**AC servo motor, 400 W, with holding brake and absolute encoder**

**Who needs it**
- Builders of pick-and-place, packing and small handling machines.
- Their vertical axes must stay put when power goes off, and must not need homing afterwards.

**Performance**
- 400 W at 3000 r/min: 1.27 N m continuous, 3.8 N m peak; 5000 r/min maximum.
- Rotor inertia up to 0.35 kg cm², brake included.
- Power off: hold at least the rated torque.
- Position: 17 bits a turn, and turns counted while the power is off.

**Our existing drive (200 V class)**
- About 104 V and 2.6 A at the rated point; 7.8 A rms peak.
- Brake output 24 V DC ±10 %, up to 0.4 A at 24 V and 20 °C.
- 5 V, serial link and a 3.6 V battery for the encoder.

**Mounting and shaft**
- 60 mm square face; pilot 50 h7 × 3 mm; four 4.5 mm holes on a 70 mm circle. M4 screws go in from the motor's side.
- Shaft 14 h6 × 30 mm, 5 mm key, M5 end thread.
- 245 N radial at mid shaft end with 98 N axial, either way. Bearing life 15,000 h at 3000 r/min.

**Size and mass**
- Up to 150 mm behind the mounting face.
- Rigid parts up to 50 mm above the axis on one side; within the 60 mm square on the others.
- Up to 1.9 kg.
- Both leads leave toward the shaft end, as machines close the space behind.

**Environment**
- Continuous duty on a metal plate in air of 40 °C.
- IP65, except at the shaft and the plugs.

**Business**
- 50,000 a year.
- Factory cost aim: 60 euros.
- We are a mid-sized motor maker with our own machining, presswork, winding and assembly. Regional suppliers offer castings, forgings, extrusions, mouldings, powder metal, rubber, springs, electronics, plating and fabrication.

# The design

**What 60 mm and 150 mm leave me**

The mounting face fixes the cross-section, so torque has to come from length, and the brake and encoder share that length. I put everything on one axis: flange, wound stator, brake, rear bearing, encoder.

The main alternative puts the rear bearing between rotor and brake. That shortens the bearing span, but needs another bearing wall, and leaves the encoder on a long overhang behind the brake. With the bearing last, the code disc sits less than 8 mm behind it. The bearing centres are then 97.8 mm apart.

The M4 mounting screws need access from behind, so the body is a 60 mm square with four corner flutes. A 7 mm screw head clears them by about 1.2 mm. The remaining lobes carry the M3 screws that hold the body together.

**Torque without long end turns**

A distributed winding has overlapping end turns, which I put at about 15 mm at each end in this diameter. One coil on each of twelve teeth stands only about 4.6 mm off the stack. The difference is some 20 mm, which would take the motor past 150 mm.

I make the teeth separately, wind them in the open and close them into a ring. Seven layers then hold 57 turns of 0.53 mm wire. The stator is 56 mm outside, 32.1 mm in the bore and 40 mm long.

Eight poles suit twelve teeth. Ten would cog less, but raise the frequency at 5000 r/min from 333 to 417 Hz, and the iron loss with it. I split the magnets into two rows, offset by 7.5°, half the cogging period. This costs 3.4 % of the torque (cos 15° electrical).

Four coils in series give 228 turns a phase. At 0.277 mWb, torque is 1.5 × 4 × 228 × 0.000277 × 2.6 × √2 = 1.39 N m. Iron, seal and bearing losses of 13 W at 314 rad/s take 0.04 N m, so the shaft gets 1.35 N m. At 7.8 A saturation bites: I estimate 3.92 N m before drag. A 39 mm stack would give 3.82, of which drag leaves 3.78 N m, 0.02 short of the peak.

At 5000 r/min each 4.7 g magnet pulls outward with about 17 N. Glue alone would be the only hold, so 0.15 mm of glass tape goes round them. The air gap over the tape is 0.4 mm.

The two core halves are sintered, as their ribs and keyways then cost no cutting. They are keyed and bonded, because a press fit could crack them.

**Heat goes out through the frame**

Rated torque and drag together take 2.45 A, so the hot copper loses 3 × 2.45² × 1.82 × 1.37 = 45 W. Iron adds 9 W, the brake 6 W, seal and bearings 4 W. At an assumed 0.85 K/W through the mounting plate, 64 W puts the frame at 94 °C in 40 °C air. I estimate 113 °C in the winding, within class F's 155 °C.

An aluminium extrusion suits the frame: one constant section, bored for the stator. A steel frame would add about 0.23 kg and use up the whole 1.9 kg. The frame is shrunk on with 0.09 mm of interference. At 100 °C it has grown about 0.05 mm more than the steel, which leaves 0.04 mm, and a set screw backs this up.

Flange and brake housing have bosses, pockets and ribs, so at 50,000 a year they are A380 die castings, turned where they locate or seal.

**Two bearings, one of them fixed**

With 245 N at mid shaft end, the front bearing carries 245 × 123 / 97.8 = 308 N and the rear one 63 N. I choose a 6202 and a 6000.

The encoder wants a steady gap, so the rear bearing is fixed. Its outer ring stands 0.2 mm proud and a retainer clamps it. A wave washer loads the front one with 70 N. The rear bearing then sees up to 98 + 70 = 168 N of thrust: 0.56 × 63 + 1.55 × 168 = 296 N equivalent. With a rating near 4.6 kN that is about 20,000 h.

The C45 shaft bends with 245 N × 25.2 mm = 6.2 N m at the front bearing, or 19 MPa on 15 mm. Tripled for notches, that is still far below C45's bending fatigue strength of some 250 MPa. Fits and shoulders set its diameters, not strength.

**A brake that still lets go when hot**

A permanent-magnet brake is compact, but its release current has an upper limit as well as a lower one. With a supply of ±10 % and a hot coil I prefer springs.

Six springs of 0.7 mm wire, compressed from 15.45 to 12.2 mm, give about 121 N. Two faces at 18.5 mm mean radius and a friction of 0.35 hold 121 × 2 × 0.0185 × 0.35 = 1.57 N m. The rated torque holds down to 0.29.

The coil must beat the springs across 0.2 mm of gap. At 21.6 V and 120 °C I estimate a pull of 226 N. With the gap worn to 0.3 mm it is 145 N, against 129 N from springs 10 % strong. Springs of 134 N would hold more, but need 143 N there, which leaves almost no margin. A dragging brake wears its lining and can later drop a vertical load. The ground spacers and armature and the faced disc set the gap, so nobody adjusts it.

The yoke would lose over a third of a solid blank as chips. Pressed from soft iron powder it comes out with its coil groove, which serves the cost aim.

**Angle and turns**

A transmissive encoder needs a lamp on one side of the disc and a sensor on the other. A reflective sensor carries its own lamp, so one board does all. It reads 256 lines and divides each by 512: 131,072 steps, or 17 bits. Two magnetic latches count turns on the battery.

The sensor works from 1.25 to 2.25 mm, and I set it at 1.75 mm. Run-out and magnet zero are stored at the final test, so the hub needs no key.

**Wires out forwards, water kept out**

The power cable enters the front of a moulded cover on top of the frame. Its phase cores drop through a window to a ring board that joins the coils. They are soldered, which saves a connector. A crimped ferrule, shut in the cover, takes the pull. The earth core has a loose turn, so it goes taut last.

The encoder cable enters a sloped tower on the rear cover, where a clamp squeezes a rubber bush round it. Inside, a loose turn lets the cover lift far enough to unplug the board.

Both body joints have O-rings squeezed by 25 %. Silicone gaskets lie under the covers, and collars at the screws fix their squeeze.

**Putting it together**

1. Wind the teeth, close the ring, solder its board and shrink on the frame.
2. Build the rotor; close the brake round a mandrel, slide it on the hub, and add retainer, rear bearing and housing.
3. Solder the phase cores. Guide the rotor in from the rear between centres, since its magnets pull at the bore, and fit the tie screws.
4. Add front bearing, washer, flange and seal.
5. Connect earth and brake and close the lead cover. Fit the encoder last.

The encoder can be serviced from the rear. A damaged power cable means opening the motor.

**Check against the brief**

- Continuous torque and 400 W: 1.35 N m at 2.6 A by calculation; to be tested, as it rests on the calculated flux.
- Peak torque: 3.92 − 0.04 = 3.88 N m at 7.8 A by estimate, only 2 % above the need; to be tested.
- About 104 V at the rated point: missed. Back-EMF is 97 V and hot copper adds 11 V, so it needs at least 108 V, and inductance adds to that. The same 200 V drive has to give over 162 V at 5000 r/min, but the buyer has yet to say whether it may exceed 104 V here. If not, the coils need fewer turns, which costs peak torque. The voltage under load is to be measured.
- 5000 r/min: back-EMF is 162 V, within a 200 V drive; to be tested.
- Inertia: estimated 0.32 kg cm²; to be tested.
- Holding: at the lining's minimum friction, 1.57 N m when new and 1.37 N m when worn and with springs 10 % weak (106 N). The last is only 8 % above the rated torque, so a worn brake's hold is to be tested.
- Brake supply: 0.36 A at 24 V against 0.4 A, met. Release at 21.6 V, hot and with a 0.3 mm gap, is to be tested.
- 17 bits and turn count, on the drive's 5 V, serial link and battery: provided for; to be tested.
- Mounting and shaft sizes: met, with a 60 mm face, pilot 49.99 × 3 mm (h7: 49.975 to 50), four 4.5 mm holes on 70 mm, shaft 13.995 × 30 mm (h6: 13.989 to 14), 5 mm key and M5.
- Bearing life: met for fatigue, about 20,000 h at the rear against 15,000 h. Grease life beside a 94 °C frame isn't shown, and has to be worked out with the bearing maker.
- Length 136.5 of 150 mm, height 42.5 of 50 mm, other sides within the 60 mm square, mass 1.7 of 1.9 kg: met.
- Leads toward the shaft: met only in part, though with no room needed behind. The power lead leaves straight forward; the encoder lead rises, leaning 26° forward, and has to bend over above the motor. Unless the buyer agrees to that, the tower must lean further.
- Continuous duty at 40 °C and IP65: to be tested. The encoder's temperature has still to be worked out and set against its parts' ratings.
- Cost: not costed; quotes must be set against the 60 euros before release. The castings, extrusion, powder parts and soldered leads serve it.

Three weak spots remain, and the first and last are open questions to the buyer. The braked shaft rocks about 0.8° each way on its clearances; if a vertical axis can't allow that, hub and spacers need closer fits. Full outward thrust shifts the shaft about 0.1 mm, which the encoder tolerates. There is no temperature sensor, so the drive must work out overload from current; if it can't, the winding needs a sensor.

design.py (build123d, millimetres) builds the pieces and their assembly, and ends with product, the parts list, where each made piece names the folder of its shop programs. Its other words: bodies: what moves as one, the first standing still; joins: how the copies of a body hold; joints: a tree, each at 0 in the pose drawn; after: joints that move first; flexible: thin and springy; stops: copies that meet at the end of a range; springs: their two ends; cables: drawn only; order: each copy with the way it comes from, and how far; show: about six seconds of the product at work; yearly: how many are made in a year; spec: the ratings, loads, sizes and flows of such a product; drives: what moves each axis; tools: tool points with their payload. Part 1 of 3:

FILE: design.py
"""400 W AC servo motor with 60 mm flange, holding brake and absolute encoder.

The shaft lies along +x, with the mounting face at x = 0. Every piece on the axis is drawn
along its own z (the product's x), with its own y upward.
"""
import math

from build123d import *


# ---- Body section
BODY = 60
AXIS_HEIGHT = BODY / 2
FLUTE, FLUTE_R, LOBE_R = 19.8, 5.5, 2.5  # corner flutes that clear the mounting screws
LOBE_CIRCLE_R = 31  # each lobe carries one row of screws
TIE_ANGLE, COVER_SCREW_ANGLE = 58, 32
SPIGOT_D, SPIGOT_L, SPIGOT_PLAY = 57, 2.8, 0.03
JOINT_RING_BORE, JOINT_RING_CORD = 55, 1
RING_GROOVE_D, RING_GROOVE_W, RING_GROOVE_AT = 55.5, 1.3, 0.2  # in each spigot; the register squeezes the O-ring by 25 %
REGISTER_DEPTH, REGISTER_LEAD_IN = SPIGOT_L + 0.2, 0.5
LEAD_IN = 0.3
CAST_STOCK, CAST_FILLET, CAST_DRAFT, CORE_DRAFT = 0.5, 0.6, 1, 3
MOULD_DRAFT, MOULD_FILLET = 1, 0.6
SHUT_OFF_DRAFT = 3  # on pockets and arches that are open to the side, where one half of the mould shuts on the other
M2_CLEAR, M25_CLEAR, M3_CLEAR, M3_LONG_CLEAR = 2.4, 2.9, 3.4, 3.6
PITCH = {2: 0.4, 2.5: 0.45, 3: 0.5, 5: 0.8}

# ---- Stations along the shaft
X_TIP = 30
X_FRAME, X_HOUSING, X_REAR = -7.5, -72, -113.5
FRAME_L, HOUSING_L = X_FRAME - X_HOUSING, X_HOUSING - X_REAR
COVER_GASKET_T, COVER_GASKET_GAP = 1, 0.8
X_COVER = X_REAR - COVER_GASKET_GAP

# ---- Flange: IEC 60072 style face, pilot 50 h7 x 3, four holes 4.5 on a circle of 70
PILOT_D, PILOT_H = 49.99, 3
MOUNT_CIRCLE_D, MOUNT_HOLE_D = 70, 4.5
EAR_T, EAR_R = 6.5, 4.5
POCKET_W, POCKET_DEPTH = 6.5, 3.3
SEAL_D, SEAL_W, SEAL_LEAD_IN = 28, 5, 0.5
X_SEAL = -2.2
SEAL_FIT, SEAL_LIP_FIT = 0.2, 0.6  # on the diameter
FLANGE_HOLE_D = 23
FLANGE_BOSS_D, X_FLANGE_BOSS, FLANGE_RIM_D, X_FLANGE_WEB = 41, -15, 52, -3
FLANGE_RIBS, FLANGE_RIB_W = 8, 2.5

# ---- Bearings: bore, outside, width, outside of the inner ring
FRONT_BEARING = (15, 35, 11, 21.4)  # 6202
REAR_BEARING = (10, 26, 8, 15.1)  # 6000
X_FRONT_BEARING, X_REAR_BEARING = -15.7, -112
# The rear bearing is clamped and takes the thrust both ways. The front one slides under 70 N of preload, and the washer's friction keeps it from creeping.
WAVES, WAVE_OUTER, WAVE_INNER, WAVE_T, WAVE_ROOM, WAVE_SQUEEZE = 3, 34.6, 27.8, 0.4, 1.5, 0.2
X_WAVE = X_FRONT_BEARING + FRONT_BEARING[2]

# ---- Frame
RIB_COUNT, RIB_PITCH, RIB_FIRST, RIB_DEPTH, RIB_R = 8, 0.6, 12.3, 0.08, 0.3
EXTRUDED_BORE_D, SHOULDER_BORE_D, X_SHOULDER = 54, 55, -62.5  # behind the shoulder the bore is the spigot's, 2.1 clear of the live pins
TIE_TAP_DEPTH = 10
X_WINDOW, WINDOW_L, WINDOW_W, WINDOW_R = -66.1, 6, 16, 2.5
X_EARTH, Y_EARTH = -62.9, 12
LEAD_TAP_DEPTH = 3.75
X_STATOR_SCREW, STATOR_SCREW_L = -54.5, 3

# ---- Stator: twelve wound teeth, 57 turns of 0.53 mm wire each, four in series a phase (1.82 ohm)
# Seven layers hold 62 turns of grade 2 wire, and 58 at its largest size. At the rated load the copper loses 45 W, the iron 9, the brake 6 and the
# seal and bearings 4: bolted to a plate (0.85 K/W) in air of 40 C, the frame reaches 94 C, the magnets 103 and the class F winding 113.
TEETH = 12
STATOR_D, STATOR_BORE_D, SHRINK_FIT = 56, 32.1, 0.09  # 0.04 of the fit is left at 100 C
LAMINATION_T, LAMINATIONS, END_LAMINATIONS = 0.5, 72, 4  # the narrower end sheets lie at each end
STACK_L = LAMINATION_T * (LAMINATIONS + 2 * END_LAMINATIONS)
X_STACK = -60.5
X_STACK_MIDDLE = X_STACK + STACK_L / 2
TOOTH_W, SHOE_Y, YOKE_Y, SLOT_OPENING, SLOT_CORNER_R = 4.4, 17.1, 24.9, 2, 0.3
BACK_NOTCH_W, BACK_NOTCH_Y = 3.4, BODY / 2 - STATOR_SCREW_L
TONGUE_R, TONGUE_AT, TONGUE_OUT = 0.6, 26.9, 0.35  # its centre stands out from the edge, so that it has a neck
DIMPLE_D, DIMPLE_H, DIMPLES = 1, 0.2, [(0, 20), (0, 25)]
SKIRT_T, SKIRT_X, SKIRT_PLAY = 0.8, 4.4, 0.05
SKIRT_L, SETBACK = END_LAMINATIONS * LAMINATION_T, SKIRT_T + SKIRT_PLAY
LINER_T, LINER_LAP, LINER_OVERHANG, LINER_PLAY = 0.2, 2, 2.5, 0.04  # every way from the wire to the sheets is 2 long at least
SADDLE_T, SADDLE_R, INNER_CHEEK_T, INNER_CHEEK_H = 0.9, 0.7, 0.9, 3.6
OUTER_CHEEK_D, OUTER_CHEEK_H = 54.5, 5
WIRE_D, COIL_LAYERS = 0.6, 7  # the wire with its enamel, at its largest
PIN_D, PIN_L, PIN_DEPTH, PIN_FIT, PIN_CIRCLE_R, PIN_ANGLE = 0.8, 5.5, 2.8, 0.04, 26, 5.5
PIN_STEP_H, BOARD_POST_W = 4, 2.8
WINDING_BOARD_D, WINDING_BOARD_BORE, BOARD_T = 54.5, 33.4, 1.2
PIN_HOLE_D, PHASE_HOLE_D, PHASE_PAD_R, PHASE_PAD_STEP = 1.1, 1.4, 19.2, 20
X_WINDING_BOARD = X_STACK - OUTER_CHEEK_H - BOARD_T

# ---- Rotor: two rows of eight magnets, offset by half a cogging period, under a band that leaves 0.4 of air
POLES, ROW_OFFSET = 8, 7.5
ROTOR_D, CORE_D, CORE_BORE_D, CORE_L = 31, 24, 16, STACK_L / 2
MAGNET_ANGLE, MAGNET_EDGE, GLUE_LINE, BAND_T = 40, 3, 0.1, 0.15
CORE_RIB_W, CORE_RIB_H = 0.9, 0.6
BALANCE_D, BALANCE_BORE_D, BALANCE_T = 25, 16.1, 1.5
BOND_PLAY = 0.04  # the sintered cores and hub are keyed and bonded, as a press fit would crack them

# ---- Shaft: end 14 h6 x 30, keyway 5 P9 x 3 x 25 to DIN 6885, end thread M5 x 10
SHAFT_D, SHAFT_PLAY, TIP_CHAMFER = 14, 0.005, 0.5
KEY_W, KEY_L, KEY_ANGLE = 5, 24, 202
KEYWAY_W, KEYWAY_L, KEYWAY_DEPTH = KEY_W - 0.03, 25, 3
END_THREAD, END_THREAD_DEPTH, END_SINK_D = 5, 10, 6
COLLAR_D, WAIST_D, HUB_SEAT_D, BRAKE_NECK_D, STUB_D = 19, 15, 13, 12.4, 8
BEARING_FIT, STUB_PLAY = 0.008, 0.01  # k5 journals
X_JOURNAL, X_WAIST, X_STUB, X_TAIL = -3, -63, -111.7, -118
X_COLLAR = X_STACK + STACK_L + BALANCE_T
TAIL_THREAD_DEPTH, TAIL_SINK_D = 7, 4
HUB_KEY_W, HUB_KEY_L, CORE_KEY_L, HUB_KEYWAY_DEPTH = 3, 6, 32, 1.8

# ---- Brake: 121 N of springs hold 1.57 N m at the lining's friction of 0.35, and the rated torque down to 0.29.
# At 120 C and 21.6 V the coil pulls 226 N across the new gap, and 145 N when wear and tolerances have opened it to 0.3.
BRAKE_D, BRAKE_PLAY, BRAKE_BORE_D = 52, 0.05, 14
X_YOKE, YOKE_L, YOKE_POCKET_D, YOKE_POCKET_DEPTH = -102.5, 21, 4, 2
GROOVE_INNER_D, GROOVE_OUTER_D, GROOVE_DEPTH = 26, 40, 17
BRAKE_GAP, ARMATURE_T, DISC_T, PLATE_T = 0.2, 3, 4, 2  # ground spacers, armature and disc set the gap
X_POLE = X_YOKE + YOKE_L
X_ARMATURE = X_POLE + BRAKE_GAP
X_DISC = X_ARMATURE + ARMATURE_T
X_PLATE = X_DISC + DISC_T
BRAKE_SCREW_R, BRAKE_SCREW_ANGLE = 23, 30
SPACER_D, SPACER_BORE, SPACER_L, SPACER_PLAY = 5, 3.2, X_PLATE - X_POLE, 0.2
SPRINGS, SPRING_CIRCLE_R, SPRING_POCKET_D, SPRING_POCKET_DEPTH = 6, 23, 4.2, 12
SPRING_D, SPRING_WIRE, SPRING_COILS, SPRING_FREE = 4, 0.7, 11, 15.45
SPRING_L = SPRING_POCKET_DEPTH + BRAKE_GAP
LEAD_SLOT_W, LEAD_SLOT_DEPTH, LEAD_NOTCH_R = 4, 5, 24.5
DISC_D, DISC_FACE_BORE, DISC_RELIEF, DISC_BORE_DRAFT, PLATE_BORE_D = 39.5, 34.5, 0.3, 0.6, 30
HUB_FLATS, HUB_CORNER_R, HUB_L, HUB_NOSE, HUB_PLAY, X_HUB = 20, 2.5, 6.5, 0.4, 0.14, X_DISC + 0.5
BOBBIN_WALL, BOBBIN_L, BOBBIN_PLAY = 0.85, 16.8, 0.2

# ---- Brake housing
HOUSING_DRAFT = 0.6
HOUSING_BORE_D, YOKE_PILOT_L, HOUSING_LIP_D = 53, 4, 22
RETAINER_D, RETAINER_BORE_D, RETAINER_T, RETAINER_COLLAR_H, RETAINER_RECESS_D = 40, 21, 1.2, 0.9, 40.5
RETAINER_SCREW_R, RETAINER_SCREW_ANGLE, RETAINER_HEAD_ROOM = 17, 60, 5
RETAINER_NIP = 0.2  # the outer ring stands so far proud of its seat, and still 0.08 at its least width
X_RETAINER = X_REAR_BEARING + REAR_BEARING[2]
X_REAR_WEB, REAR_BOSS_D, REAR_RIM_D, REAR_LUG_W = -106, 32, 53.6, 4.8

# ---- Encoder: a reflective sensor with its own lamp reads 256 lines and an absolute track, and divides each line by 512.
# It works 1.25 to 2.25 from the disc and up to 0.4 off the track. The fits keep the disc within 0.02 of the axis;
# at the final test the sensor learns that run-out, and the magnets' zero is stored.
CODE_DISC_D, CODE_DISC_BORE, CODE_DISC_T, CODE_DISC_PLAY = 26, 11.6, 1, 0.03
SENSOR_R, SENSOR_H, SENSOR_GAP = 9.5, 0.9, 1.75
ENCODER_HUB_D, ENCODER_FLANGE_D, ENCODER_FLANGE_T, ENCODER_HUB_L = 13, 18, 1.5, 9.3
TURN_MAGNET_T, TURN_SENSOR_R = 2, 10
BASE_D, BASE_WALL, BASE_H, BASE_HOLE_D, BASE_PILOT_H, BASE_PLAY = 49, 1.5, 9.8, 16, 1, 0.06
ENCODER_SCREW_R, POST_D, ENCODER_BOARD_HOLE_D, ENCODER_SCREW_HOLE_D = 21.5, 6, 8, 2.7
PEG_D, PEG_H, PEG_PLAY, PEG_POST_D = 1.5, 1.6, 0.1, 2.6
X_ENCODER_BOARD = X_REAR - BASE_H
X_CODE_DISC = X_ENCODER_BOARD + SENSOR_H + SENSOR_GAP
SOCKET_W, SOCKET_L, SOCKET_H, SOCKET_Y = 12, 4.1, 4.25, 11  # JST GH, 7 ways

# ---- Encoder cover, with the cable tower and its clamp
COVER_INSET, COVER_L, COVER_WALL, COVER_EDGE_R, COVER_DRAFT = 0.4, 18.5, 2, 0.8, 0.6
DOME_H, DOME_FOOT_D, DOME_TOP_D, DOME_INSIDE_R = 3.7, 54, 45, 1.5
COVER_ROOM_D, LOBE_CORE_D, GASKET_LIP_W, GASKET_LIP_H = 54.4, 4, 0.9, 1.5
BEAD_W, BEAD_H, BEAD_L = 33, 1.8, 2.8
COVER_COLLAR_D = 4.9
HEAD_POCKET_R, HEAD_POCKET_DEPTH = 3.2, 4
TOWER_W, TOWER_BLEND_R = 22, 1.5
TOWER_FRONT, TOWER_REAR_Y = (-0.5, 31), 35.4
SEAT_ANGLE, SEAT_L, CABLE_ON_SEAT = 26, 17.5, 9
CLAMP_T, CLAMP_TOP = 2.8, (1.9, 15.5)
CLAMP_SCREW_X = 7.6
CLAMP_PILOT_D, CLAMP_PILOT_DEPTH = 1.8, 5.4
ENCODER_CABLE_D, ENCODER_CABLE_HOLE_D = 6.8, 7.4
BUSH_SEAT_D, BUSH_CONE, BUSH_ROOM = 12, SEAT_ANGLE + 1, 4
BUSH_D, BUSH_TOP_D, BUSH_SQUEEZE, BUSH_NIP = 10, 9, 0.7, 0.15
TOWER_PANEL_W, TOWER_PANEL_H, TOWER_PANEL_Y, TOWER_PANEL_DEPTH = 18, 7.4, 30, 3
TOWER_WAY_D, TOWER_POCKET_W, TOWER_POCKET_L, TOWER_POCKET_Y, TOWER_POCKETS_Z = 6.4, 3.6, 3, 28, (-5.2, -13.8)

# ---- Lead cover
X_LEAD, LEAD_L, LEAD_W, LEAD_H = -59, 31.6, 35.4, 11.7
LEAD_EAVE, LEAD_TOP_W, LEAD_RAMP, LEAD_EDGE_R, LEAD_WALL = 5.3, 29.5, 7.3, 0.8, 2
LEAD_SCREW_X, LEAD_SCREW_Y, LEAD_POCKET_W, LEAD_SEAT_H = 3, 12.8, 7, 5.8
LEAD_WASHER_T = 0.3
LEAD_BOSS_W, LEAD_COLLAR_D = 7, 4.3
SEAL_RIB_X, SEAL_RIB_W = X_HOUSING + 0.5 - X_LEAD, 1.8  # it closes the seal on the frame, ahead of the housing's joint
LEAD_GASKET_OPEN_X, LEAD_GASKET_OPEN_W, LEAD_GASKET_PAD_W = 1, 30.4, 7.9
LEAD_GASKET_T, LEAD_GASKET_GAP, LEAD_GASKET_RIM = 1, 0.75, 3.2
POWER_CABLE_D, POWER_CABLE_Z, ARCH_W = 7.4, 4, 7.8
GROMMET_W, GROMMET_L, GROMMET_SQUEEZE, GROMMET_GRIP = 11.5, 4.4, 0.5, 0.2
NEST_W, NEST_L, NEST_WALL = 10.9, 5.6, 1.5  # narrower than the grommet, and longer for it to bulge into
Z_LEAD = BODY + LEAD_GASKET_GAP
GROMMET_X = LEAD_L / 2 + 0.1 - LEAD_GASKET_RIM - NEST_L / 2
GROMMET_H = LEAD_GASKET_GAP + LEAD_H - LEAD_WALL + GROMMET_SQUEEZE
GROMMET_BORE_Y = GROMMET_SQUEEZE / 2 + LEAD_GASKET_GAP + POWER_CABLE_Z
FERRULE_FLATS, FERRULE_BORE, FERRULE_L, FERRULE_NEST_W, FERRULE_NEST_WALL = 9, 6.9, 3, 10.6, 1.3
FERRULE_X = GROMMET_X - NEST_L / 2 - NEST_WALL - FERRULE_L / 2 - 0.1
LUG_T, LUG_L, LUG_BARREL_Z, EARTH_WASHER_T = 0.7, 7.5, 1.5, 0.4
SPLICE_D, SPLICE_L, X_SPLICE, SPLICE_Y, SPLICE_UP = 2, 5, -60, 1.3, 1.9

# ---- Plugs at the lead ends: Mini Universal Mate-N-Lok, 4.14 mm grid
PLUG_GRID, PLUG_L, PLUG_NOSE = 4.14, 23.7, 9

BOTTOM = (Align.CENTER, Align.CENTER, Align.MIN)
TOP = (Align.CENTER, Align.CENTER, Align.MAX)


# ---------------------------------------------------------------- shared geometry
def slope(angle):
    return math.tan(math.radians(angle))


def polar(r, angle):
    return r * math.cos(math.radians(angle)), r * math.sin(math.radians(angle))


def ring_of(r, count, first=0):
    return [polar(r, first + k * 360 / count) for k in range(count)]


TIE_HOLES = ring_of(LOBE_CIRCLE_R, 4, TIE_ANGLE)
COVER_HOLES = ring_of(LOBE_CIRCLE_R, 4, COVER_SCREW_ANGLE)
MOUNT_HOLES = ring_of(MOUNT_CIRCLE_D / 2, 4, 45)
BRAKE_HOLES = ring_of(BRAKE_SCREW_R, 3, BRAKE_SCREW_ANGLE)
SPRING_HOLES = ring_of(SPRING_CIRCLE_R, SPRINGS)
RETAINER_HOLES = ring_of(RETAINER_SCREW_R, 3, RETAINER_SCREW_ANGLE)
ENCODER_HOLES = ring_of(ENCODER_SCREW_R, 3)
TOOTH_TURNS = [k * 360 / TEETH for k in range(TEETH)]
PIN_HOLES = [polar(PIN_CIRCLE_R, 90 + turn + side * PIN_ANGLE) for turn in TOOTH_TURNS for side in (-1, 1)]
PHASE_HOLES = [polar(PHASE_PAD_R, 90 + k * PHASE_PAD_STEP) for k in (-1, 0, 1)]
PEG_HOLES = ring_of(ENCODER_SCREW_R, 2, 90)
LEAD_HOLES = [(LEAD_SCREW_X, side * LEAD_SCREW_Y) for side in (-1, 1)]
CLAMP_HOLES = [(side * CLAMP_SCREW_X, 0) for side in (-1, 1)]


def turned(profile):
    """The solid of a closed (radius, z) profile about z."""
    with BuildPart() as solid:
        with BuildSketch(Plane.XZ):
            Polygon(*profile, align=None)
        revolve(axis=Axis.Z)
    return solid.part


def bored(profile):
    """The room inside an open (radius, z) profile."""
    return turned([(0, profile[0][1]), *profile, (0, profile[-1][1])])


def drafted(sketch, z0, z1, angle, edge=0.0):
    """A sketch carried from z0 to z1, narrowing by the draft angle, with an edge radius at z1."""
    way = math.copysign(1, z1 - z0)
    with BuildPart() as prism:
        extrude(sketch.moved(Pos(0, 0, z0)), amount=abs(z1 - z0), dir=(0, 0, way))
        draft([f for f in prism.faces() if abs(f.normal_at().Z) < 0.5], Plane((0, 0, z0), z_dir=(0, 0, way)), angle)
        if edge:
            fillet(prism.faces().sort_by(Axis.Z)[-1 if way > 0 else 0].edges(), edge)
    return prism.part


def core_pin(d, z0, z1, angle=MOULD_DRAFT, edge=0.0):
    """A round pin or boss of diameter d at z0, narrowing toward z1, with an edge radius there."""
    with BuildPart() as pin:
        add(bored([(d / 2, z0), (d / 2 - abs(z1 - z0) * slope(angle), z1)]))
        if edge:
            fillet(pin.faces().sort_by(Axis.Z)[-1 if z1 > z0 else 0].edges(), edge)
    return pin.part


def drill_depth(thread, depth):
    """The full diameter of a tap drill goes 1.5 pitches past the thread."""
    return depth + 1.5 * PITCH[thread]


def tapped_hole(thread, depth, point=140):
    """A blind tapped hole from z = 0 downward, with the drill's run-out and point."""
    core, floor = (thread - PITCH[thread]) / 2, -drill_depth(thread, depth)
    return turned([(0, 0), (thread / 2, 0), (thread / 2, -depth), (core, -depth), (core, floor), (0, floor - core / slope(point / 2))])


def body_section(inset=0.0, tower=False):
    """The square with four fluted corners that frame, housing and cover share."""
    half, flute = BODY / 2 - inset, FLUTE - inset
    with BuildSketch() as section:
        Rectangle(2 * half, 2 * flute)
        Rectangle(2 * flute, 2 * half)
        fillet([v for v in section.vertices() if max(abs(v.X), abs(v.Y)) < half - 1], FLUTE_R + inset)
        fillet([v for v in section.vertices() if max(abs(v.X), abs(v.Y)) > half - 0.01], LOBE_R - inset)
        if tower:
            Rectangle(TOWER_W, BODY, align=(Align.CENTER, Align.MIN))
            fillet([v for v in section.vertices() if abs(v.Y - half) < 0.01 and abs(v.X) < TOWER_W / 2 + 0.01], TOWER_BLEND_R)
    return section.sketch


def open_slot(width, at, angle, reach=12):
    """A slot with its round end about a point, running out in one direction."""
    with BuildSketch() as slot:
        with Locations(Pos(*at) * Rot(0, 0, angle) * Pos(reach / 2, 0)):
            SlotCenterToCenter(reach, width)
    return slot.sketch


def annulus(outer, inner, height):
    with BuildPart() as ring:
        with BuildSketch():
            Circle(outer / 2)
            Circle(inner / 2, mode=Mode.SUBTRACT)
        extrude(amount=height)
    return ring.part


# ---------------------------------------------------------------- flange
SPIGOT_R = (SPIGOT_D - SPIGOT_PLAY) / 2
X_SPIGOT = X_FRAME - SPIGOT_L
RING_AT = RING_GROOVE_AT + RING_GROOVE_W / 2
FLANGE_FACE = [(PILOT_D / 2 - LEAD_IN, PILOT_H), (PILOT_D / 2, PILOT_H - LEAD_IN), (PILOT_D / 2, 0)]
FLANGE_SEAL_SEAT = [(SEAL_D / 2 + SEAL_LEAD_IN, PILOT_H), (SEAL_D / 2, PILOT_H - SEAL_LEAD_IN), (SEAL_D / 2, X_SEAL), (FLANGE_HOLE_D / 2, X_SEAL)]
FLANGE_SPIGOT = [(SPIGOT_R - LEAD_IN, X_SPIGOT), (SPIGOT_R, X_SPIGOT + LEAD_IN), (SPIGOT_R, X_FRAME)]
FLANGE_BEARING_SEAT = [(FRONT_BEARING[1] / 2 + 2 * LEAD_IN, X_FLANGE_BOSS), (FRONT_BEARING[1] / 2, X_FLANGE_BOSS + 2 * LEAD_IN),
                       (FRONT_BEARING[1] / 2, X_WAVE + WAVE_ROOM), (FLANGE_HOLE_D / 2, X_WAVE + WAVE_ROOM)]


def ring_groove(middle):
    """The O-ring's groove in a spigot."""
    return annulus(SPIGOT_D + 1, RING_GROOVE_D, RING_GROOVE_W).moved(Pos(0, 0, middle - RING_GROOVE_W / 2))


def flange_pockets():
    """What is cored out between the bearing boss, the rim and the ribs."""
    with BuildSketch() as pockets:
        Circle(FLANGE_RIM_D / 2)
        Circle(FLANGE_BOSS_D / 2 + 0.5, mode=Mode.SUBTRACT)
        with PolarLocations(FLANGE_RIM_D / 2, FLANGE_RIBS):
            Rectangle(FLANGE_RIM_D / 2, FLANGE_RIB_W, mode=Mode.SUBTRACT)
        fillet(pockets.vertices(), 1.5)
    return pockets.faces()


def screw_pockets():
    """Room for the heads of the flange's screws, each open to one side, in pinwheel order."""
    return [drafted(open_slot(POCKET_W, at, 90 + 90 * k, POCKET_W), CAST_STOCK, -POCKET_DEPTH, SHUT_OFF_DRAFT) for k, at in enumerate(TIE_HOLES)]


def flange_casting():
    """The flange as it leaves the die, with stock on the faces that are turned."""
    s = CAST_STOCK
    with BuildPart() as casting:
        with BuildSketch() as plate:
            RectangleRounded(BODY, BODY, EAR_R)
        add(drafted(plate.sketch, s, -EAR_T, CAST_DRAFT))
        add(drafted(body_section(), s, X_FRAME - s, CAST_DRAFT))
        add(core_pin(PILOT_D + 2 * s, s, PILOT_H + s, CORE_DRAFT))
        add(core_pin(SPIGOT_D + 2 * s, X_FRAME - s, X_SPIGOT - s, CORE_DRAFT))
        add(core_pin(FLANGE_RIM_D + 1, X_SPIGOT - s, X_FRAME, CORE_DRAFT), mode=Mode.SUBTRACT)
        for pocket in flange_pockets():
            add(drafted(pocket, X_FRAME, X_FLANGE_WEB, CORE_DRAFT, CAST_FILLET), mode=Mode.SUBTRACT)
        add(core_pin(FLANGE_BOSS_D, X_FRAME, X_FLANGE_BOSS - s, 2))
        web_front, web_rear, hole = X_SEAL + s, X_WAVE + WAVE_ROOM - s, FLANGE_HOLE_D / 2 - s
        add(core_pin(SEAL_D - 1.2 * s, PILOT_H + s, web_front, CORE_DRAFT, CAST_FILLET), mode=Mode.SUBTRACT)
        add(core_pin(FRONT_BEARING[1] - 1.2 * s, X_FLANGE_BOSS - s, web_rear, 2, CAST_FILLET), mode=Mode.SUBTRACT)
        add(core_pin(2 * hole, web_rear, web_front, 5), mode=Mode.SUBTRACT)
        add(screw_pockets(), mode=Mode.SUBTRACT)
    return casting.part


def make_flange():
    far, boss = BODY, FLANGE_BOSS_D / 2 + 2
    with BuildPart() as flange:
        add(flange_casting())
        add(turned([(0, PILOT_H), *FLANGE_FACE, (far, 0), (far, far), (0, far)]), mode=Mode.SUBTRACT)
        add(turned([(0, X_FLANGE_BOSS), (boss, X_FLANGE_BOSS), (boss, X_SPIGOT), *FLANGE_SPIGOT, (far, X_FRAME), (far, -far), (0, -far)]), mode=Mode.SUBTRACT)
        add(ring_groove(X_FRAME - RING_AT), mode=Mode.SUBTRACT)
        add(bored(FLANGE_SEAL_SEAT + FLANGE_BEARING_SEAT[::-1]), mode=Mode.SUBTRACT)
        with Locations(*MOUNT_HOLES):
            Hole(MOUNT_HOLE_D / 2)
        with Locations(*TIE_HOLES):
            Hole(M3_CLEAR / 2)
    return flange.part


# ---------------------------------------------------------------- frame (z = 0 at its front face)
def register(face, way):
    """The counterbore that takes a spigot, with a shallow lead-in for its O-ring."""
    return [((SPIGOT_D + REGISTER_LEAD_IN) / 2, face), (SPIGOT_D / 2, face + way * REGISTER_LEAD_IN), (SPIGOT_D / 2, face + way * REGISTER_DEPTH)]


FRAME_FRONT_BORE = [*register(0, -1), (STATOR_D / 2, -REGISTER_DEPTH - 1), (STATOR_D / 2, X_STACK - X_FRAME),
                    (SHOULDER_BORE_D / 2, X_STACK - X_FRAME - 0.5), (SHOULDER_BORE_D / 2, X_SHOULDER - X_FRAME)]
FRAME_REAR_BORE = [*register(-FRAME_L, 1)[:-1], (SPIGOT_D / 2, X_SHOULDER - X_FRAME - 0.6)]
FRAME_TOP_HOLES = [(y, X_LEAD + x - X_FRAME) for x, y in LEAD_HOLES]


def frame_section():
    """The extruded outline: each side face has two bands of fine ribs."""
    with BuildSketch() as section:
        add(body_section())
        with Locations(*[(side * BODY / 2, up * (RIB_FIRST + k * RIB_PITCH)) for side in (-1, 1) for up in (-1, 1) for k in range(RIB_COUNT)]):
            Polygon((RIB_DEPTH, 0), (0, RIB_PITCH / 2), (-RIB_DEPTH, 0), (0, -RIB_PITCH / 2), mode=Mode.SUBTRACT)
        fillet([v for v in section.vertices() if abs(v.X) > BODY / 2 - 1 and abs(v.Y) < RIB_FIRST + (RIB_COUNT - 0.4) * RIB_PITCH], RIB_R)
    return section.sketch


def make_frame():
    with BuildPart() as frame:
        extrude(frame_section(), amount=FRAME_L, dir=(0, 0, -1))
        add(bored(FRAME_FRONT_BORE + FRAME_REAR_BORE[::-1]), mode=Mode.SUBTRACT)
        with Locations(*TIE_HOLES, *[Pos(x, y, -FRAME_L) * Rot(180, 0, 0) for x, y in TIE_HOLES]):
            add(tapped_hole(3, TIE_TAP_DEPTH), mode=Mode.SUBTRACT)
        with Locations(*[Pos(x, BODY / 2, z) * Rot(-90, 0, 0) for x, z in FRAME_TOP_HOLES]):
            add(tapped_hole(2, LEAD_TAP_DEPTH, 180), mode=Mode.SUBTRACT)
        with BuildSketch(Plane.XZ.offset(-BODY / 2)):
            with Locations((0, X_WINDOW - X_FRAME)):
                RectangleRounded(WINDOW_W, WINDOW_L, WINDOW_R)
            with Locations((Y_EARTH, X_EARTH - X_FRAME), (0, X_STATOR_SCREW - X_FRAME)):
                Circle(3 / 2)
        extrude(amount=BODY / 4, mode=Mode.SUBTRACT)
    return frame.part


# ---------------------------------------------------------------- brake housing (z = 0 at its joint face)
YOKE_SEAT, RETAINER_SEAT, BEARING_SEAT, REAR_WEB = (x - X_HOUSING for x in (X_YOKE, X_RETAINER - RETAINER_NIP, X_REAR_BEARING, X_REAR_WEB))
HOUSING_SPIGOT = [(SPIGOT_R - LEAD_IN, SPIGOT_L), (SPIGOT_R, SPIGOT_L - LEAD_IN), (SPIGOT_R, 0)]
HOUSING_BRAKE_SEAT = [(HOUSING_BORE_D / 2 + LEAD_IN, SPIGOT_L), (HOUSING_BORE_D / 2, SPIGOT_L - LEAD_IN), (HOUSING_BORE_D / 2, YOKE_SEAT + YOKE_PILOT_L + 1),
                      (BRAKE_D / 2, YOKE_SEAT + YOKE_PILOT_L), (BRAKE_D / 2, YOKE_SEAT), (RETAINER_RECESS_D / 2, YOKE_SEAT), (RETAINER_RECESS_D / 2, RETAINER_SEAT),
                      (REAR_BEARING[1] / 2 + LEAD_IN, RETAINER_SEAT), (REAR_BEARING[1] / 2, RETAINER_SEAT - LEAD_IN), (REAR_BEARING[1] / 2, BEARING_SEAT),
                      (HOUSING_LIP_D / 2, BEARING_SEAT), (HOUSING_LIP_D / 2, -HOUSING_L)]
COVER_TAP_DEPTH, ENCODER_TAP_DEPTH = 7, 6


def rear_pocket():
    """What is cored out round the bearing boss and its three screw lugs."""
    with BuildSketch() as pocket:
        Circle(REAR_RIM_D / 2)
        Circle(REAR_BOSS_D / 2, mode=Mode.SUBTRACT)
        with PolarLocations(ENCODER_SCREW_R / 2, 3):
            SlotCenterToCenter(ENCODER_SCREW_R, REAR_LUG_W, mode=Mode.SUBTRACT)
        fillet([v for v in pocket.vertices() if abs(math.hypot(v.X, v.Y) - REAR_BOSS_D / 2) < 0.01], 2)
    return pocket.sketch


def housing_casting():
    """The brake housing as it leaves the die, with stock on the faces that are turned."""
    s = CAST_STOCK
    with BuildPart() as casting:
        add(drafted(body_section(), s, -HOUSING_L - s, HOUSING_DRAFT))
        add(core_pin(SPIGOT_D + 2 * s, s, SPIGOT_L + s, CORE_DRAFT))
        add(core_pin(HOUSING_BORE_D - 1.2 * s, SPIGOT_L + s, YOKE_SEAT + s, 1.3, CAST_FILLET), mode=Mode.SUBTRACT)
        add(core_pin(RETAINER_RECESS_D - 1.2 * s, YOKE_SEAT + s, RETAINER_SEAT + s, 5, CAST_FILLET), mode=Mode.SUBTRACT)
        add(core_pin(REAR_BEARING[1] - 1.2 * s, RETAINER_SEAT + s, BEARING_SEAT + s, CORE_DRAFT, CAST_FILLET), mode=Mode.SUBTRACT)
        add(core_pin(HOUSING_LIP_D - 1.2 * s, BEARING_SEAT + s, -HOUSING_L - s, 5), mode=Mode.SUBTRACT)
        add(drafted(rear_pocket(), -HOUSING_L - s, REAR_WEB, CORE_DRAFT, CAST_FILLET), mode=Mode.SUBTRACT)
    return casting.part


def make_brake_housing():
    far = BODY
    with BuildPart() as housing:
        add(housing_casting())
        add(turned([(0, SPIGOT_L), *HOUSING_SPIGOT, (far, 0), (far, far), (0, far)]), mode=Mode.SUBTRACT)
        split(bisect_by=Plane.XY.offset(-HOUSING_L))
        add(bored(HOUSING_BRAKE_SEAT), mode=Mode.SUBTRACT)
        add(ring_groove(RING_AT), mode=Mode.SUBTRACT)
        for holes, d in ((TIE_HOLES, M3_LONG_CLEAR), (BRAKE_HOLES, M3_CLEAR), (RETAINER_HOLES, M25_CLEAR)):
            with Locations(*holes):
                Hole(d / 2)
        with Locations(*[(x, y, REAR_WEB) for x, y in RETAINER_HOLES]):
            Cylinder(RETAINER_HEAD_ROOM / 2, HOUSING_L, align=TOP, mode=Mode.SUBTRACT)
        for holes, thread, depth in ((COVER_HOLES, 3, COVER_TAP_DEPTH), (ENCODER_HOLES, 2.5, ENCODER_TAP_DEPTH)):
            with Locations(*[Pos(x, y, -HOUSING_L) * Rot(180, 0, 0) for x, y in holes]):
                add(tapped_hole(thread, depth), mode=Mode.SUBTRACT)
    return housing.part


def make_bearing_retainer():
    """Its tapped collars stand in pockets of the brake's yoke, which keep them in line with the housing's holes."""
    with BuildPart() as retainer:
        add(annulus(RETAINER_D, RETAINER_BORE_D, RETAINER_T))
        with Locations(*RETAINER_HOLES):
            Cylinder((2.5 + RETAINER_T) / 2, RETAINER_T + RETAINER_COLLAR_H, align=BOTTOM)
            Hole(2.5 / 2)
    return retainer.part


# ---------------------------------------------------------------- shaft and rotor (shaft: z = 0 at the mounting face)
SHAFT_STEPS = [  # diameter, front end, rear end
    (SHAFT_D - SHAFT_PLAY, X_TIP, X_JOURNAL),
    (FRONT_BEARING[0] + BEARING_FIT, X_JOURNAL, X_FRONT_BEARING),
    (COLLAR_D, X_FRONT_BEARING, X_COLLAR),
    (CORE_BORE_D - BOND_PLAY, X_COLLAR, X_WAIST),
    (WAIST_D, X_WAIST, X_HUB + HUB_L),
    (HUB_SEAT_D - BOND_PLAY, X_HUB + HUB_L, X_HUB),
    (BRAKE_NECK_D, X_HUB, X_RETAINER),
    (REAR_BEARING[0] + BEARING_FIT, X_RETAINER, X_STUB),
    (STUB_D - STUB_PLAY, X_STUB, X_TAIL),
]
COLLAR_STEP = 2
HUB_KEYWAYS = [(CORE_BORE_D, X_STACK_MIDDLE, CORE_KEY_L), (HUB_SEAT_D, X_HUB + HUB_L / 2, HUB_KEY_L)]  # seat, middle, length


def shaft_profile(extra=lambda step: 0):
    """The outline from tip to tail. Each step has a lead-in at the end that parts go on from; on a low step it is a 30 degree cone."""
    radii = [d / 2 + extra(k) for k, (d, _, _) in enumerate(SHAFT_STEPS)]

    def lead_in(k, neighbour):
        rise = radii[k] - radii[neighbour] if 0 <= neighbour < len(radii) else 1
        return (rise, (SHAFT_STEPS[k][0] - SHAFT_STEPS[neighbour][0]) / 2 / slope(30)) if rise < 0.8 else (LEAD_IN, LEAD_IN)

    points = []
    for k, (r, (_, front, rear)) in enumerate(zip(radii, SHAFT_STEPS)):
        dr, dz = (TIP_CHAMFER, TIP_CHAMFER) if k == 0 else lead_in(k, k - 1)
        points += [(r - dr, front), (r, front - dz)] if k <= COLLAR_STEP else [(r, front)]
        dr, dz = lead_in(k, k + 1)
        points += [(r, rear + dz), (r - dr, rear)] if k >= COLLAR_STEP else [(r, rear)]
    return [p for k, p in enumerate(points) if k == 0 or math.dist(p, points[k - 1]) > 1e-6]


def make_shaft():
    with BuildPart() as shaft:
        add(bored(shaft_profile()))
        with Locations((0, 0, X_TIP)):
            add(tapped_hole(END_THREAD, END_THREAD_DEPTH), mode=Mode.SUBTRACT)
            Cone(0, END_SINK_D / 2, END_SINK_D / 2 / slope(30), align=TOP, mode=Mode.SUBTRACT)
        with Locations(Pos(0, 0, X_TAIL) * Rot(180, 0, 0)):
            add(tapped_hole(3, TAIL_THREAD_DEPTH), mode=Mode.SUBTRACT)
            Cone(0, TAIL_SINK_D / 2, TAIL_SINK_D / 2 / slope(30), align=TOP, mode=Mode.SUBTRACT)
        with BuildSketch(Plane.YZ.offset(SHAFT_D / 2 - KEYWAY_DEPTH)):
            with Locations((0, X_TIP)):
                SlotOverall(2 * KEYWAY_L, KEYWAY_W, rotation=90)
        extrude(amount=KEY_W, mode=Mode.SUBTRACT)
        for seat_d, middle, length in HUB_KEYWAYS:
            with BuildSketch(Plane.YZ.offset(seat_d / 2 - HUB_KEYWAY_DEPTH)):
                with Locations((0, middle)):
                    SlotOverall(length, HUB_KEY_W, rotation=90)
            extrude(amount=HUB_KEY_W, mode=Mode.SUBTRACT)
    return shaft.part


def make_key(width, length, square_end=False):
    """A parallel key along z from its round end at z = 0; it stands on x = 0."""
    with BuildPart() as key:
        with BuildSketch(Plane.YZ):
            with Locations((0, length / 2)):
                SlotOverall(length, width, rotation=90)
            if square_end:
                with Locations((0, length)):
                    Rectangle(width, width, align=(Align.CENTER, Align.MAX))
        extrude(amount=width)
        chamfer(key.faces().filter_by(Axis.X).edges(), width / 20)
    return key.part


def keyed_bore(d, seat_d):
    with BuildSketch() as bore:
        Circle(d / 2)
        Rectangle(seat_d / 2 - HUB_KEYWAY_DEPTH + HUB_KEY_W + 0.2, HUB_KEY_W + 0.05, align=(Align.MIN, Align.CENTER))
    return bore.sketch


def core_section():
    with BuildSketch() as section:
        Circle(CORE_D / 2)
        with PolarLocations(CORE_D / 2, POLES, 180 / POLES - ROW_OFFSET / 2):
            RectangleRounded(2 * CORE_RIB_H, CORE_RIB_W, 0.3)
    return section.sketch


def make_rotor_core(bore=CORE_BORE_D):
    """One row's back iron; low ribs space the magnets. They stand off the keyway by half the rows' offset, and the second core is turned over."""
    r = CORE_BORE_D / 2
    mouth = [(r + 0.7, 0), (r + 0.2, LEAD_IN), (bore / 2, LEAD_IN)]
    with BuildPart() as core:
        extrude(core_section(), amount=CORE_L)
        add(bored([*mouth, *[(x, CORE_L - z) for x, z in mouth[::-1]]]), mode=Mode.SUBTRACT)
        extrude(keyed_bore(bore, CORE_BORE_D), amount=CORE_L, dir=(0, 0, 1), mode=Mode.SUBTRACT)
    return core.part


def make_magnet():
    """An arc that thins toward its edges, drawn about the rotor's axis."""
    seat, half = CORE_D / 2 + GLUE_LINE, MAGNET_ANGLE / 2
    with BuildPart() as magnet:
        with BuildSketch():
            with BuildLine():
                inner = ThreePointArc(polar(seat, -half), (seat, 0), polar(seat, half))
                outer = ThreePointArc(polar(seat + MAGNET_EDGE, -half), (ROTOR_D / 2, 0), polar(seat + MAGNET_EDGE, half))
                Line(inner @ 0, outer @ 0)
                Line(inner @ 1, outer @ 1)
            make_face()
        extrude(amount=CORE_L, dir=(0, 0, 1))
    return magnet.part


def make_rotor_band():
    """Glass tape, wound over both rows of magnets and cured."""
    return annulus(ROTOR_D + 2 * BAND_T, ROTOR_D, STACK_L)


def make_balance_ring():
    return annulus(BALANCE_D, BALANCE_BORE_D, BALANCE_T)


# ---------------------------------------------------------------- stator (each tooth points along +y)
HALF_PITCH = 180 / TEETH
TOOTH_PINS = [polar(PIN_CIRCLE_R, 90 + side * PIN_ANGLE) for side in (-1, 1)]
WINDING_X, WINDING_Y = TOOTH_W / 2 + LINER_T, (SHOE_Y + LINER_T, YOKE_Y - LINER_T)
COIL_BUILD = WIRE_D * (1 + (COIL_LAYERS - 1) * math.cos(math.radians(30)))
LAP_Y = WINDING_Y[0] + LINER_LAP
COIL_SIDE = [(y * slope(HALF_PITCH) - LINER_PLAY - films * LINER_T, y) for y, films in ((WINDING_Y[0], 2), (LAP_Y, 2), (LAP_Y + LINER_T, 1), (WINDING_Y[1], 1))]


def slot_middle(y):
    return y * slope(HALF_PITCH)


def tongue_centre(side, out):
    """A point beside a tooth's edge, so far outside it."""
    (x, y), (dx, dy) = polar(TONGUE_AT, 90 - HALF_PITCH), polar(out, -HALF_PITCH)
    return side * (x + dx), y + dy


def slot_room(inset):
    """The room beside a tooth's flank, between shoe and yoke."""
    with BuildSketch() as room:
        with Locations((TOOTH_W / 2 + inset, (SHOE_Y + YOKE_Y) / 2)):
            RectangleRounded(BODY, YOKE_Y - SHOE_Y - 2 * inset, SLOT_CORNER_R, align=(Align.MIN, Align.CENTER))
    return room.sketch


def tooth_section(setback=0.0):
    """A T with a twelfth of the yoke. A necked tongue on one edge locks in the next tooth's groove, and a notch in its back takes the winder's chuck
    or the frame's set screw. The end sheets have no shoe and are set back round the slots, for the insulator's skirts."""
    tip, start = STATOR_BORE_D / 2 * math.sin(math.radians(HALF_PITCH)) - SLOT_OPENING / 2, STATOR_BORE_D / 4
    flank, yoke = TOOTH_W / 2 - setback, YOKE_Y + setback
    slot = [(flank, start), (flank, yoke), (SKIRT_X, yoke), (SKIRT_X, YOKE_Y)] if setback else [(tip, start), (tip, SHOE_Y), (flank, SHOE_Y), (flank, yoke)]
    side = [*slot, (slot_middle(YOKE_Y), YOKE_Y), (slot_middle(BODY), BODY)]
    with BuildSketch() as section:
        Polygon(*side, *[(-x, y) for x, y in side[::-1]], align=None)
        Circle((STATOR_D + SHRINK_FIT) / 2, mode=Mode.INTERSECT)
        Circle(STATOR_BORE_D / 2, mode=Mode.SUBTRACT)
        fillet([v for v in section.vertices() if abs(v.X) < SKIRT_X + 0.01 and v.Y < yoke + 0.01], SLOT_CORNER_R)
        with Locations((0, BACK_NOTCH_Y)):
            RectangleRounded(BACK_NOTCH_W, BACK_NOTCH_W, SLOT_CORNER_R, align=(Align.CENTER, Align.MIN), mode=Mode.SUBTRACT)
        with Locations(tongue_centre(1, TONGUE_OUT)):
            Circle(TONGUE_R)
        with Locations(tongue_centre(-1, -TONGUE_OUT)):
            Circle(TONGUE_R, mode=Mode.SUBTRACT)
    return section.sketch

def make_lamination(setback=0.0):
    """Two half-sheared dimples interlock it with the next sheet."""
    with BuildPart() as lamination:
        extrude(tooth_section(setback), amount=LAMINATION_T, dir=(0, 0, 1))
        with Locations(*DIMPLES):
            Cylinder(DIMPLE_D / 2, LAMINATION_T + DIMPLE_H, align=BOTTOM)
            Cylinder(DIMPLE_D / 2, DIMPLE_H, align=BOTTOM, mode=Mode.SUBTRACT)
    return lamination.part


def make_end_lamination():
    return make_lamination(SETBACK)


def make_slot_liner():
    """Film round one side of a coil. Its two flaps are folded over the turns and lap, which parts the phases; all but the flank's leg overhangs the stack."""
    outside = [(TOOTH_W / 2, SHOE_Y), *[(slot_middle(y) - LINER_PLAY, y) for y in (SHOE_Y, YOKE_Y)], (TOOTH_W / 2, YOKE_Y)]
    inside = [(WINDING_X, WINDING_Y[0]), *COIL_SIDE, (WINDING_X, WINDING_Y[1])]
    with BuildPart() as liner:
        with BuildSketch() as section:
            Polygon(*outside, align=None)
            fillet(section.vertices(), SLOT_CORNER_R)
            Polygon(*inside, align=None, mode=Mode.SUBTRACT)
        extrude(amount=STACK_L / 2 + LINER_OVERHANG, both=True)
        with Locations(*[(0, 0, end * (STACK_L / 2 + LINER_OVERHANG)) for end in (-1, 1)]):
            Box(2 * (WINDING_X + LINER_T), BODY, 2 * LINER_OVERHANG, mode=Mode.SUBTRACT)
    return liner.part


def make_insulator():
    """A saddle for one end of a tooth. Its skirts go down beside the end sheets and under the liners, and locate it; its cheeks butt against
    the next tooth's, and the outer one holds the terminal pins and a post for the board."""
    with BuildPart() as insulator:
        with BuildSketch(Plane.XZ.offset(-SHOE_Y + INNER_CHEEK_T / 2)) as saddle:
            Rectangle(2 * WINDING_X, SADDLE_T, align=(Align.CENTER, Align.MIN))
            fillet(saddle.vertices().group_by(Axis.Y)[-1], SADDLE_R)
        extrude(amount=-(YOKE_Y - SHOE_Y + INNER_CHEEK_T))
        sector = [(0, 0), polar(BODY, 90 - HALF_PITCH), polar(BODY, 90 + HALF_PITCH)]
        with BuildSketch(mode=Mode.PRIVATE) as inner_cheek:
            with Locations((0, SHOE_Y)):
                Rectangle(BODY, INNER_CHEEK_T, align=(Align.CENTER, Align.MAX))
            Polygon(*sector, align=None, mode=Mode.INTERSECT)
        add(drafted(inner_cheek.sketch, 0, INNER_CHEEK_H, 0.6))
        with BuildSketch(mode=Mode.PRIVATE) as outer_cheek:
            with Locations((0, YOKE_Y)):
                Rectangle(BODY, BODY, align=(Align.CENTER, Align.MIN))
            Polygon(*sector, align=None, mode=Mode.INTERSECT)
            Circle(OUTER_CHEEK_D / 2, mode=Mode.INTERSECT)
            with Locations(*[tongue_centre(side, -TONGUE_OUT) for side in (-1, 1)]):
                Circle(TONGUE_R + 0.1, mode=Mode.SUBTRACT)
        add(drafted(outer_cheek.sketch, 0, OUTER_CHEEK_H, 0.6))
        with BuildSketch():
            add(slot_room(-SKIRT_T))
            add(slot_room(0), mode=Mode.SUBTRACT)
            Rectangle(2 * SKIRT_X - SLOT_CORNER_R, BODY, mode=Mode.INTERSECT)
            mirror(about=Plane.YZ)
        extrude(amount=SKIRT_L - SKIRT_PLAY, dir=(0, 0, -1))
        with Locations(*[(side * (BODY + BOARD_POST_W) / 2, YOKE_Y, PIN_STEP_H) for side in (-1, 1)]):
            Box(BODY, YOKE_Y - SHOE_Y, OUTER_CHEEK_H, align=BOTTOM, mode=Mode.SUBTRACT)
        with Locations(*[(x, y, PIN_STEP_H) for x, y in TOOTH_PINS]):
            Hole((PIN_D - PIN_FIT) / 2, PIN_DEPTH)
        with Locations(*DIMPLES):
            Cylinder(DIMPLE_D / 2 + 0.1, DIMPLE_H + 0.05, align=BOTTOM, mode=Mode.SUBTRACT)
    return insulator.part


def make_coil():
    """The winding of one tooth, as the room that its turns fill; each end of the wire is wrapped round a pin."""
    with BuildPart() as coil:
        for x, y in COIL_SIDE:
            build = x - WINDING_X
            with BuildSketch(Plane.XZ.offset(-y)):
                RectangleRounded(2 * x, STACK_L + 2 * (SADDLE_T + build), SADDLE_R + build)
        loft(ruled=True)
        with BuildSketch(Plane.XZ):
            RectangleRounded(2 * (WINDING_X + COIL_BUILD), STACK_L + 2 * (SADDLE_T + COIL_BUILD), SADDLE_R + COIL_BUILD)
            RectangleRounded(2 * WINDING_X, STACK_L + 2 * SADDLE_T, SADDLE_R, mode=Mode.SUBTRACT)
        extrude(amount=-BODY, mode=Mode.INTERSECT)
        with BuildSketch(Plane.XY.offset(-STACK_L / 2 - PIN_STEP_H - WIRE_D)):
            with Locations(*TOOTH_PINS):
                Circle(PIN_D / 2 + WIRE_D)
                Rectangle(WIRE_D, 3, align=(Align.CENTER, Align.MAX))
                Circle(PIN_D / 2, mode=Mode.SUBTRACT)
        extrude(amount=WIRE_D)
    return coil.part


def make_terminal_pin():
    """Its points find the insulator's hole and the board's."""
    with BuildPart() as pin:
        Cylinder(PIN_D / 2, PIN_L, align=BOTTOM)
        chamfer(pin.edges().filter_by(GeomType.CIRCLE), 0.25)
    return pin.part


def make_winding_board():
    with BuildPart() as board:
        add(annulus(WINDING_BOARD_D, WINDING_BOARD_BORE, BOARD_T))
        for holes, d in ((PIN_HOLES, PIN_HOLE_D), (PHASE_HOLES, PHASE_HOLE_D)):
            with Locations(*holes):
                Hole(d / 2)
    return board.part


# ---------------------------------------------------------------- brake (z = 0 at each piece's rear face)
def yoke_blank(stock=0.0):
    """Two poles round the coil's groove."""
    r, floor, top = (BRAKE_D - BRAKE_PLAY) / 2 + stock, YOKE_L - GROOVE_DEPTH, YOKE_L + stock
    return turned([(BRAKE_BORE_D / 2, 0), (BRAKE_D / 2 - 0.9, 0), (BRAKE_D / 2 - 0.3, 0.5), (r, 0.5), (r, top), (GROOVE_OUTER_D / 2, top), (GROOVE_OUTER_D / 2, floor),
                   (GROOVE_INNER_D / 2, floor), (GROOVE_INNER_D / 2, top), (BRAKE_BORE_D / 2, top)])


def make_brake_yoke():
    with BuildPart() as yoke:
        add(yoke_blank())
        with Locations(*RETAINER_HOLES):
            Cylinder(YOKE_POCKET_D / 2, YOKE_POCKET_DEPTH, align=BOTTOM, mode=Mode.SUBTRACT)
        with Locations(*BRAKE_HOLES):
            Hole(3 / 2)
        with Locations(*[(x, y, YOKE_L) for x, y in SPRING_HOLES]):
            Hole(SPRING_POCKET_D / 2, SPRING_POCKET_DEPTH)
        with Locations((0, (GROOVE_INNER_D + GROOVE_OUTER_D) / 4, YOKE_L)):
            Box(LEAD_SLOT_W, BODY / 2, LEAD_SLOT_DEPTH, align=(Align.CENTER, Align.MIN, Align.MAX), mode=Mode.SUBTRACT)
    return yoke.part


BOBBIN_BORE_R = (GROOVE_INNER_D + BOBBIN_PLAY) / 2
BOBBIN_R = (GROOVE_OUTER_D - 2 * BOBBIN_PLAY) / 2
BOBBIN_CORE_R = BOBBIN_BORE_R + BOBBIN_WALL + 0.1
CHEEK_ROOT = BOBBIN_WALL + 0.1


def make_brake_bobbin():
    """Bore and cheeks taper for the mould."""
    with BuildPart() as bobbin:
        with BuildSketch(Plane.XZ) as section:
            Polygon((BOBBIN_BORE_R + 0.1, 0), (BOBBIN_R, 0), (BOBBIN_R, BOBBIN_WALL), (BOBBIN_CORE_R, CHEEK_ROOT), (BOBBIN_CORE_R, BOBBIN_L - CHEEK_ROOT),
                    (BOBBIN_R, BOBBIN_L - BOBBIN_WALL), (BOBBIN_R, BOBBIN_L), (BOBBIN_BORE_R + 0.1, BOBBIN_L), (BOBBIN_BORE_R, BOBBIN_L / 2), align=None)
            fillet([v for v in section.vertices() if abs(v.X - BOBBIN_CORE_R) < 0.01], MOULD_FILLET)
        revolve(axis=Axis.Z)
    return bobbin.part


def make_brake_coil():
    with BuildPart() as coil:
        add(annulus(2 * BOBBIN_R - 0.2, 2 * BOBBIN_CORE_R, BOBBIN_L - 2 * CHEEK_ROOT))
        fillet(coil.edges().filter_by(GeomType.CIRCLE), MOULD_FILLET)
    return coil.part


def brake_plate_section(bore, notch_w):
    """A disc with a notch for the coil's leads, and three for the spacers or their screws."""
    with BuildSketch() as section:
        Circle((BRAKE_D - 0.4) / 2)
        add(open_slot(LEAD_SLOT_W, (0, LEAD_NOTCH_R), 90), mode=Mode.SUBTRACT)
        for k, at in enumerate(BRAKE_HOLES):
            add(open_slot(notch_w, at, BRAKE_SCREW_ANGLE + 120 * k), mode=Mode.SUBTRACT)
        fillet([v for v in section.vertices() if math.hypot(v.X, v.Y) > BRAKE_D / 2 - 0.3 and abs(v.Y) > 0.01], 0.8)
        Circle(bore / 2, mode=Mode.SUBTRACT)
    return section.sketch


def make_armature():
    with BuildPart() as armature:
        extrude(brake_plate_section(BRAKE_BORE_D, SPACER_D + SPACER_PLAY), amount=ARMATURE_T, dir=(0, 0, 1))
    return armature.part


def make_brake_plate():
    with BuildPart() as plate:
        extrude(brake_plate_section(PLATE_BORE_D, SPACER_BORE), amount=PLATE_T, dir=(0, 0, 1))
    return plate.part


def make_brake_spacer():
    return annulus(SPACER_D, SPACER_BORE, SPACER_L)


def make_brake_spring():
    """The room of the coil spring at its fitted length."""
    return annulus(SPRING_D, SPRING_D - 2 * SPRING_WIRE, SPRING_L)


def hub_square(flats):
    with BuildSketch() as square:
        RectangleRounded(flats, flats, HUB_CORNER_R, rotation=45)
    return square.sketch


def make_friction_disc(stock=0.0):
    """Moulded lining; only its outer band rubs. Its play on the hub's square and the armature's on the spacers let the braked shaft rock 0.8 degrees each way."""
    r, face, lean = DISC_D / 2, DISC_FACE_BORE / 2, DISC_T * slope(MOULD_DRAFT)
    with BuildPart() as disc:
        add(turned([(0, DISC_RELIEF), (face - DISC_RELIEF, DISC_RELIEF), (face + stock, -stock), (r - lean, -stock), (r, DISC_T + stock), (face + stock, DISC_T + stock),
                    (face - DISC_RELIEF, DISC_T - DISC_RELIEF), (0, DISC_T - DISC_RELIEF)]))
        add(drafted(hub_square(HUB_FLATS + HUB_PLAY + 2 * DISC_T * slope(DISC_BORE_DRAFT)), 0, DISC_T, DISC_BORE_DRAFT), mode=Mode.SUBTRACT)
        chamfer(disc.faces().filter_by_position(Axis.Z, DISC_T - DISC_RELIEF, DISC_T - DISC_RELIEF).filter_by(Axis.Z)[0].inner_wires()[0].edges(), HUB_NOSE)
    return disc.part


def make_brake_hub(bore=HUB_SEAT_D):
    """Its rear end is tapered to find the friction disc."""
    with BuildPart() as hub:
        extrude(hub_square(HUB_FLATS).moved(Pos(0, 0, HUB_NOSE)), amount=HUB_L - HUB_NOSE)
        with BuildSketch(mode=Mode.PRIVATE) as nose:
            RectangleRounded(HUB_FLATS - 0.4, HUB_FLATS - 0.4, HUB_CORNER_R - 0.2, rotation=45)
        add(drafted(nose.sketch, HUB_NOSE, 0, 45))
        extrude(keyed_bore(bore, HUB_SEAT_D), amount=HUB_L, dir=(0, 0, 1), mode=Mode.SUBTRACT)
    return hub.part


# ---------------------------------------------------------------- encoder (z points rearward from each piece's seat)
DISC_SEAT = X_REAR_BEARING - X_CODE_DISC - CODE_DISC_T
HUB_BORE_DEPTH = X_REAR_BEARING - X_TAIL + 0.5
DISC_PILOT_R = (CODE_DISC_BORE - CODE_DISC_PLAY) / 2
ENCODER_HUB_OUTSIDE = [(ENCODER_HUB_D / 2 - LEAD_IN, 0), (ENCODER_HUB_D / 2, LEAD_IN), (ENCODER_HUB_D / 2, DISC_SEAT - ENCODER_FLANGE_T), (ENCODER_FLANGE_D / 2, DISC_SEAT - ENCODER_FLANGE_T),
                       (ENCODER_FLANGE_D / 2, DISC_SEAT), (DISC_PILOT_R, DISC_SEAT), (DISC_PILOT_R, ENCODER_HUB_L - LEAD_IN), (DISC_PILOT_R - LEAD_IN, ENCODER_HUB_L)]
ENCODER_HUB_INSIDE = [(STUB_D / 2 + LEAD_IN, 0), (STUB_D / 2, LEAD_IN), (STUB_D / 2, HUB_BORE_DEPTH), (M3_CLEAR / 2, HUB_BORE_DEPTH), (M3_CLEAR / 2, ENCODER_HUB_L)]


def make_encoder_hub():
    """Its screw draws it against the rear bearing's inner ring, which locks the shaft endwise."""
    return turned(ENCODER_HUB_OUTSIDE + ENCODER_HUB_INSIDE[::-1])


def make_code_disc():
    return annulus(CODE_DISC_D, CODE_DISC_BORE, CODE_DISC_T)


def make_turn_magnet():
    """A ring with one pole on each side; on battery, two latches on the board count its turns."""
    return annulus(ENCODER_FLANGE_D, ENCODER_HUB_D + 0.1, TURN_MAGNET_T)


REARWARD_HOLES = [(-x, y) for x, y in ENCODER_HOLES]
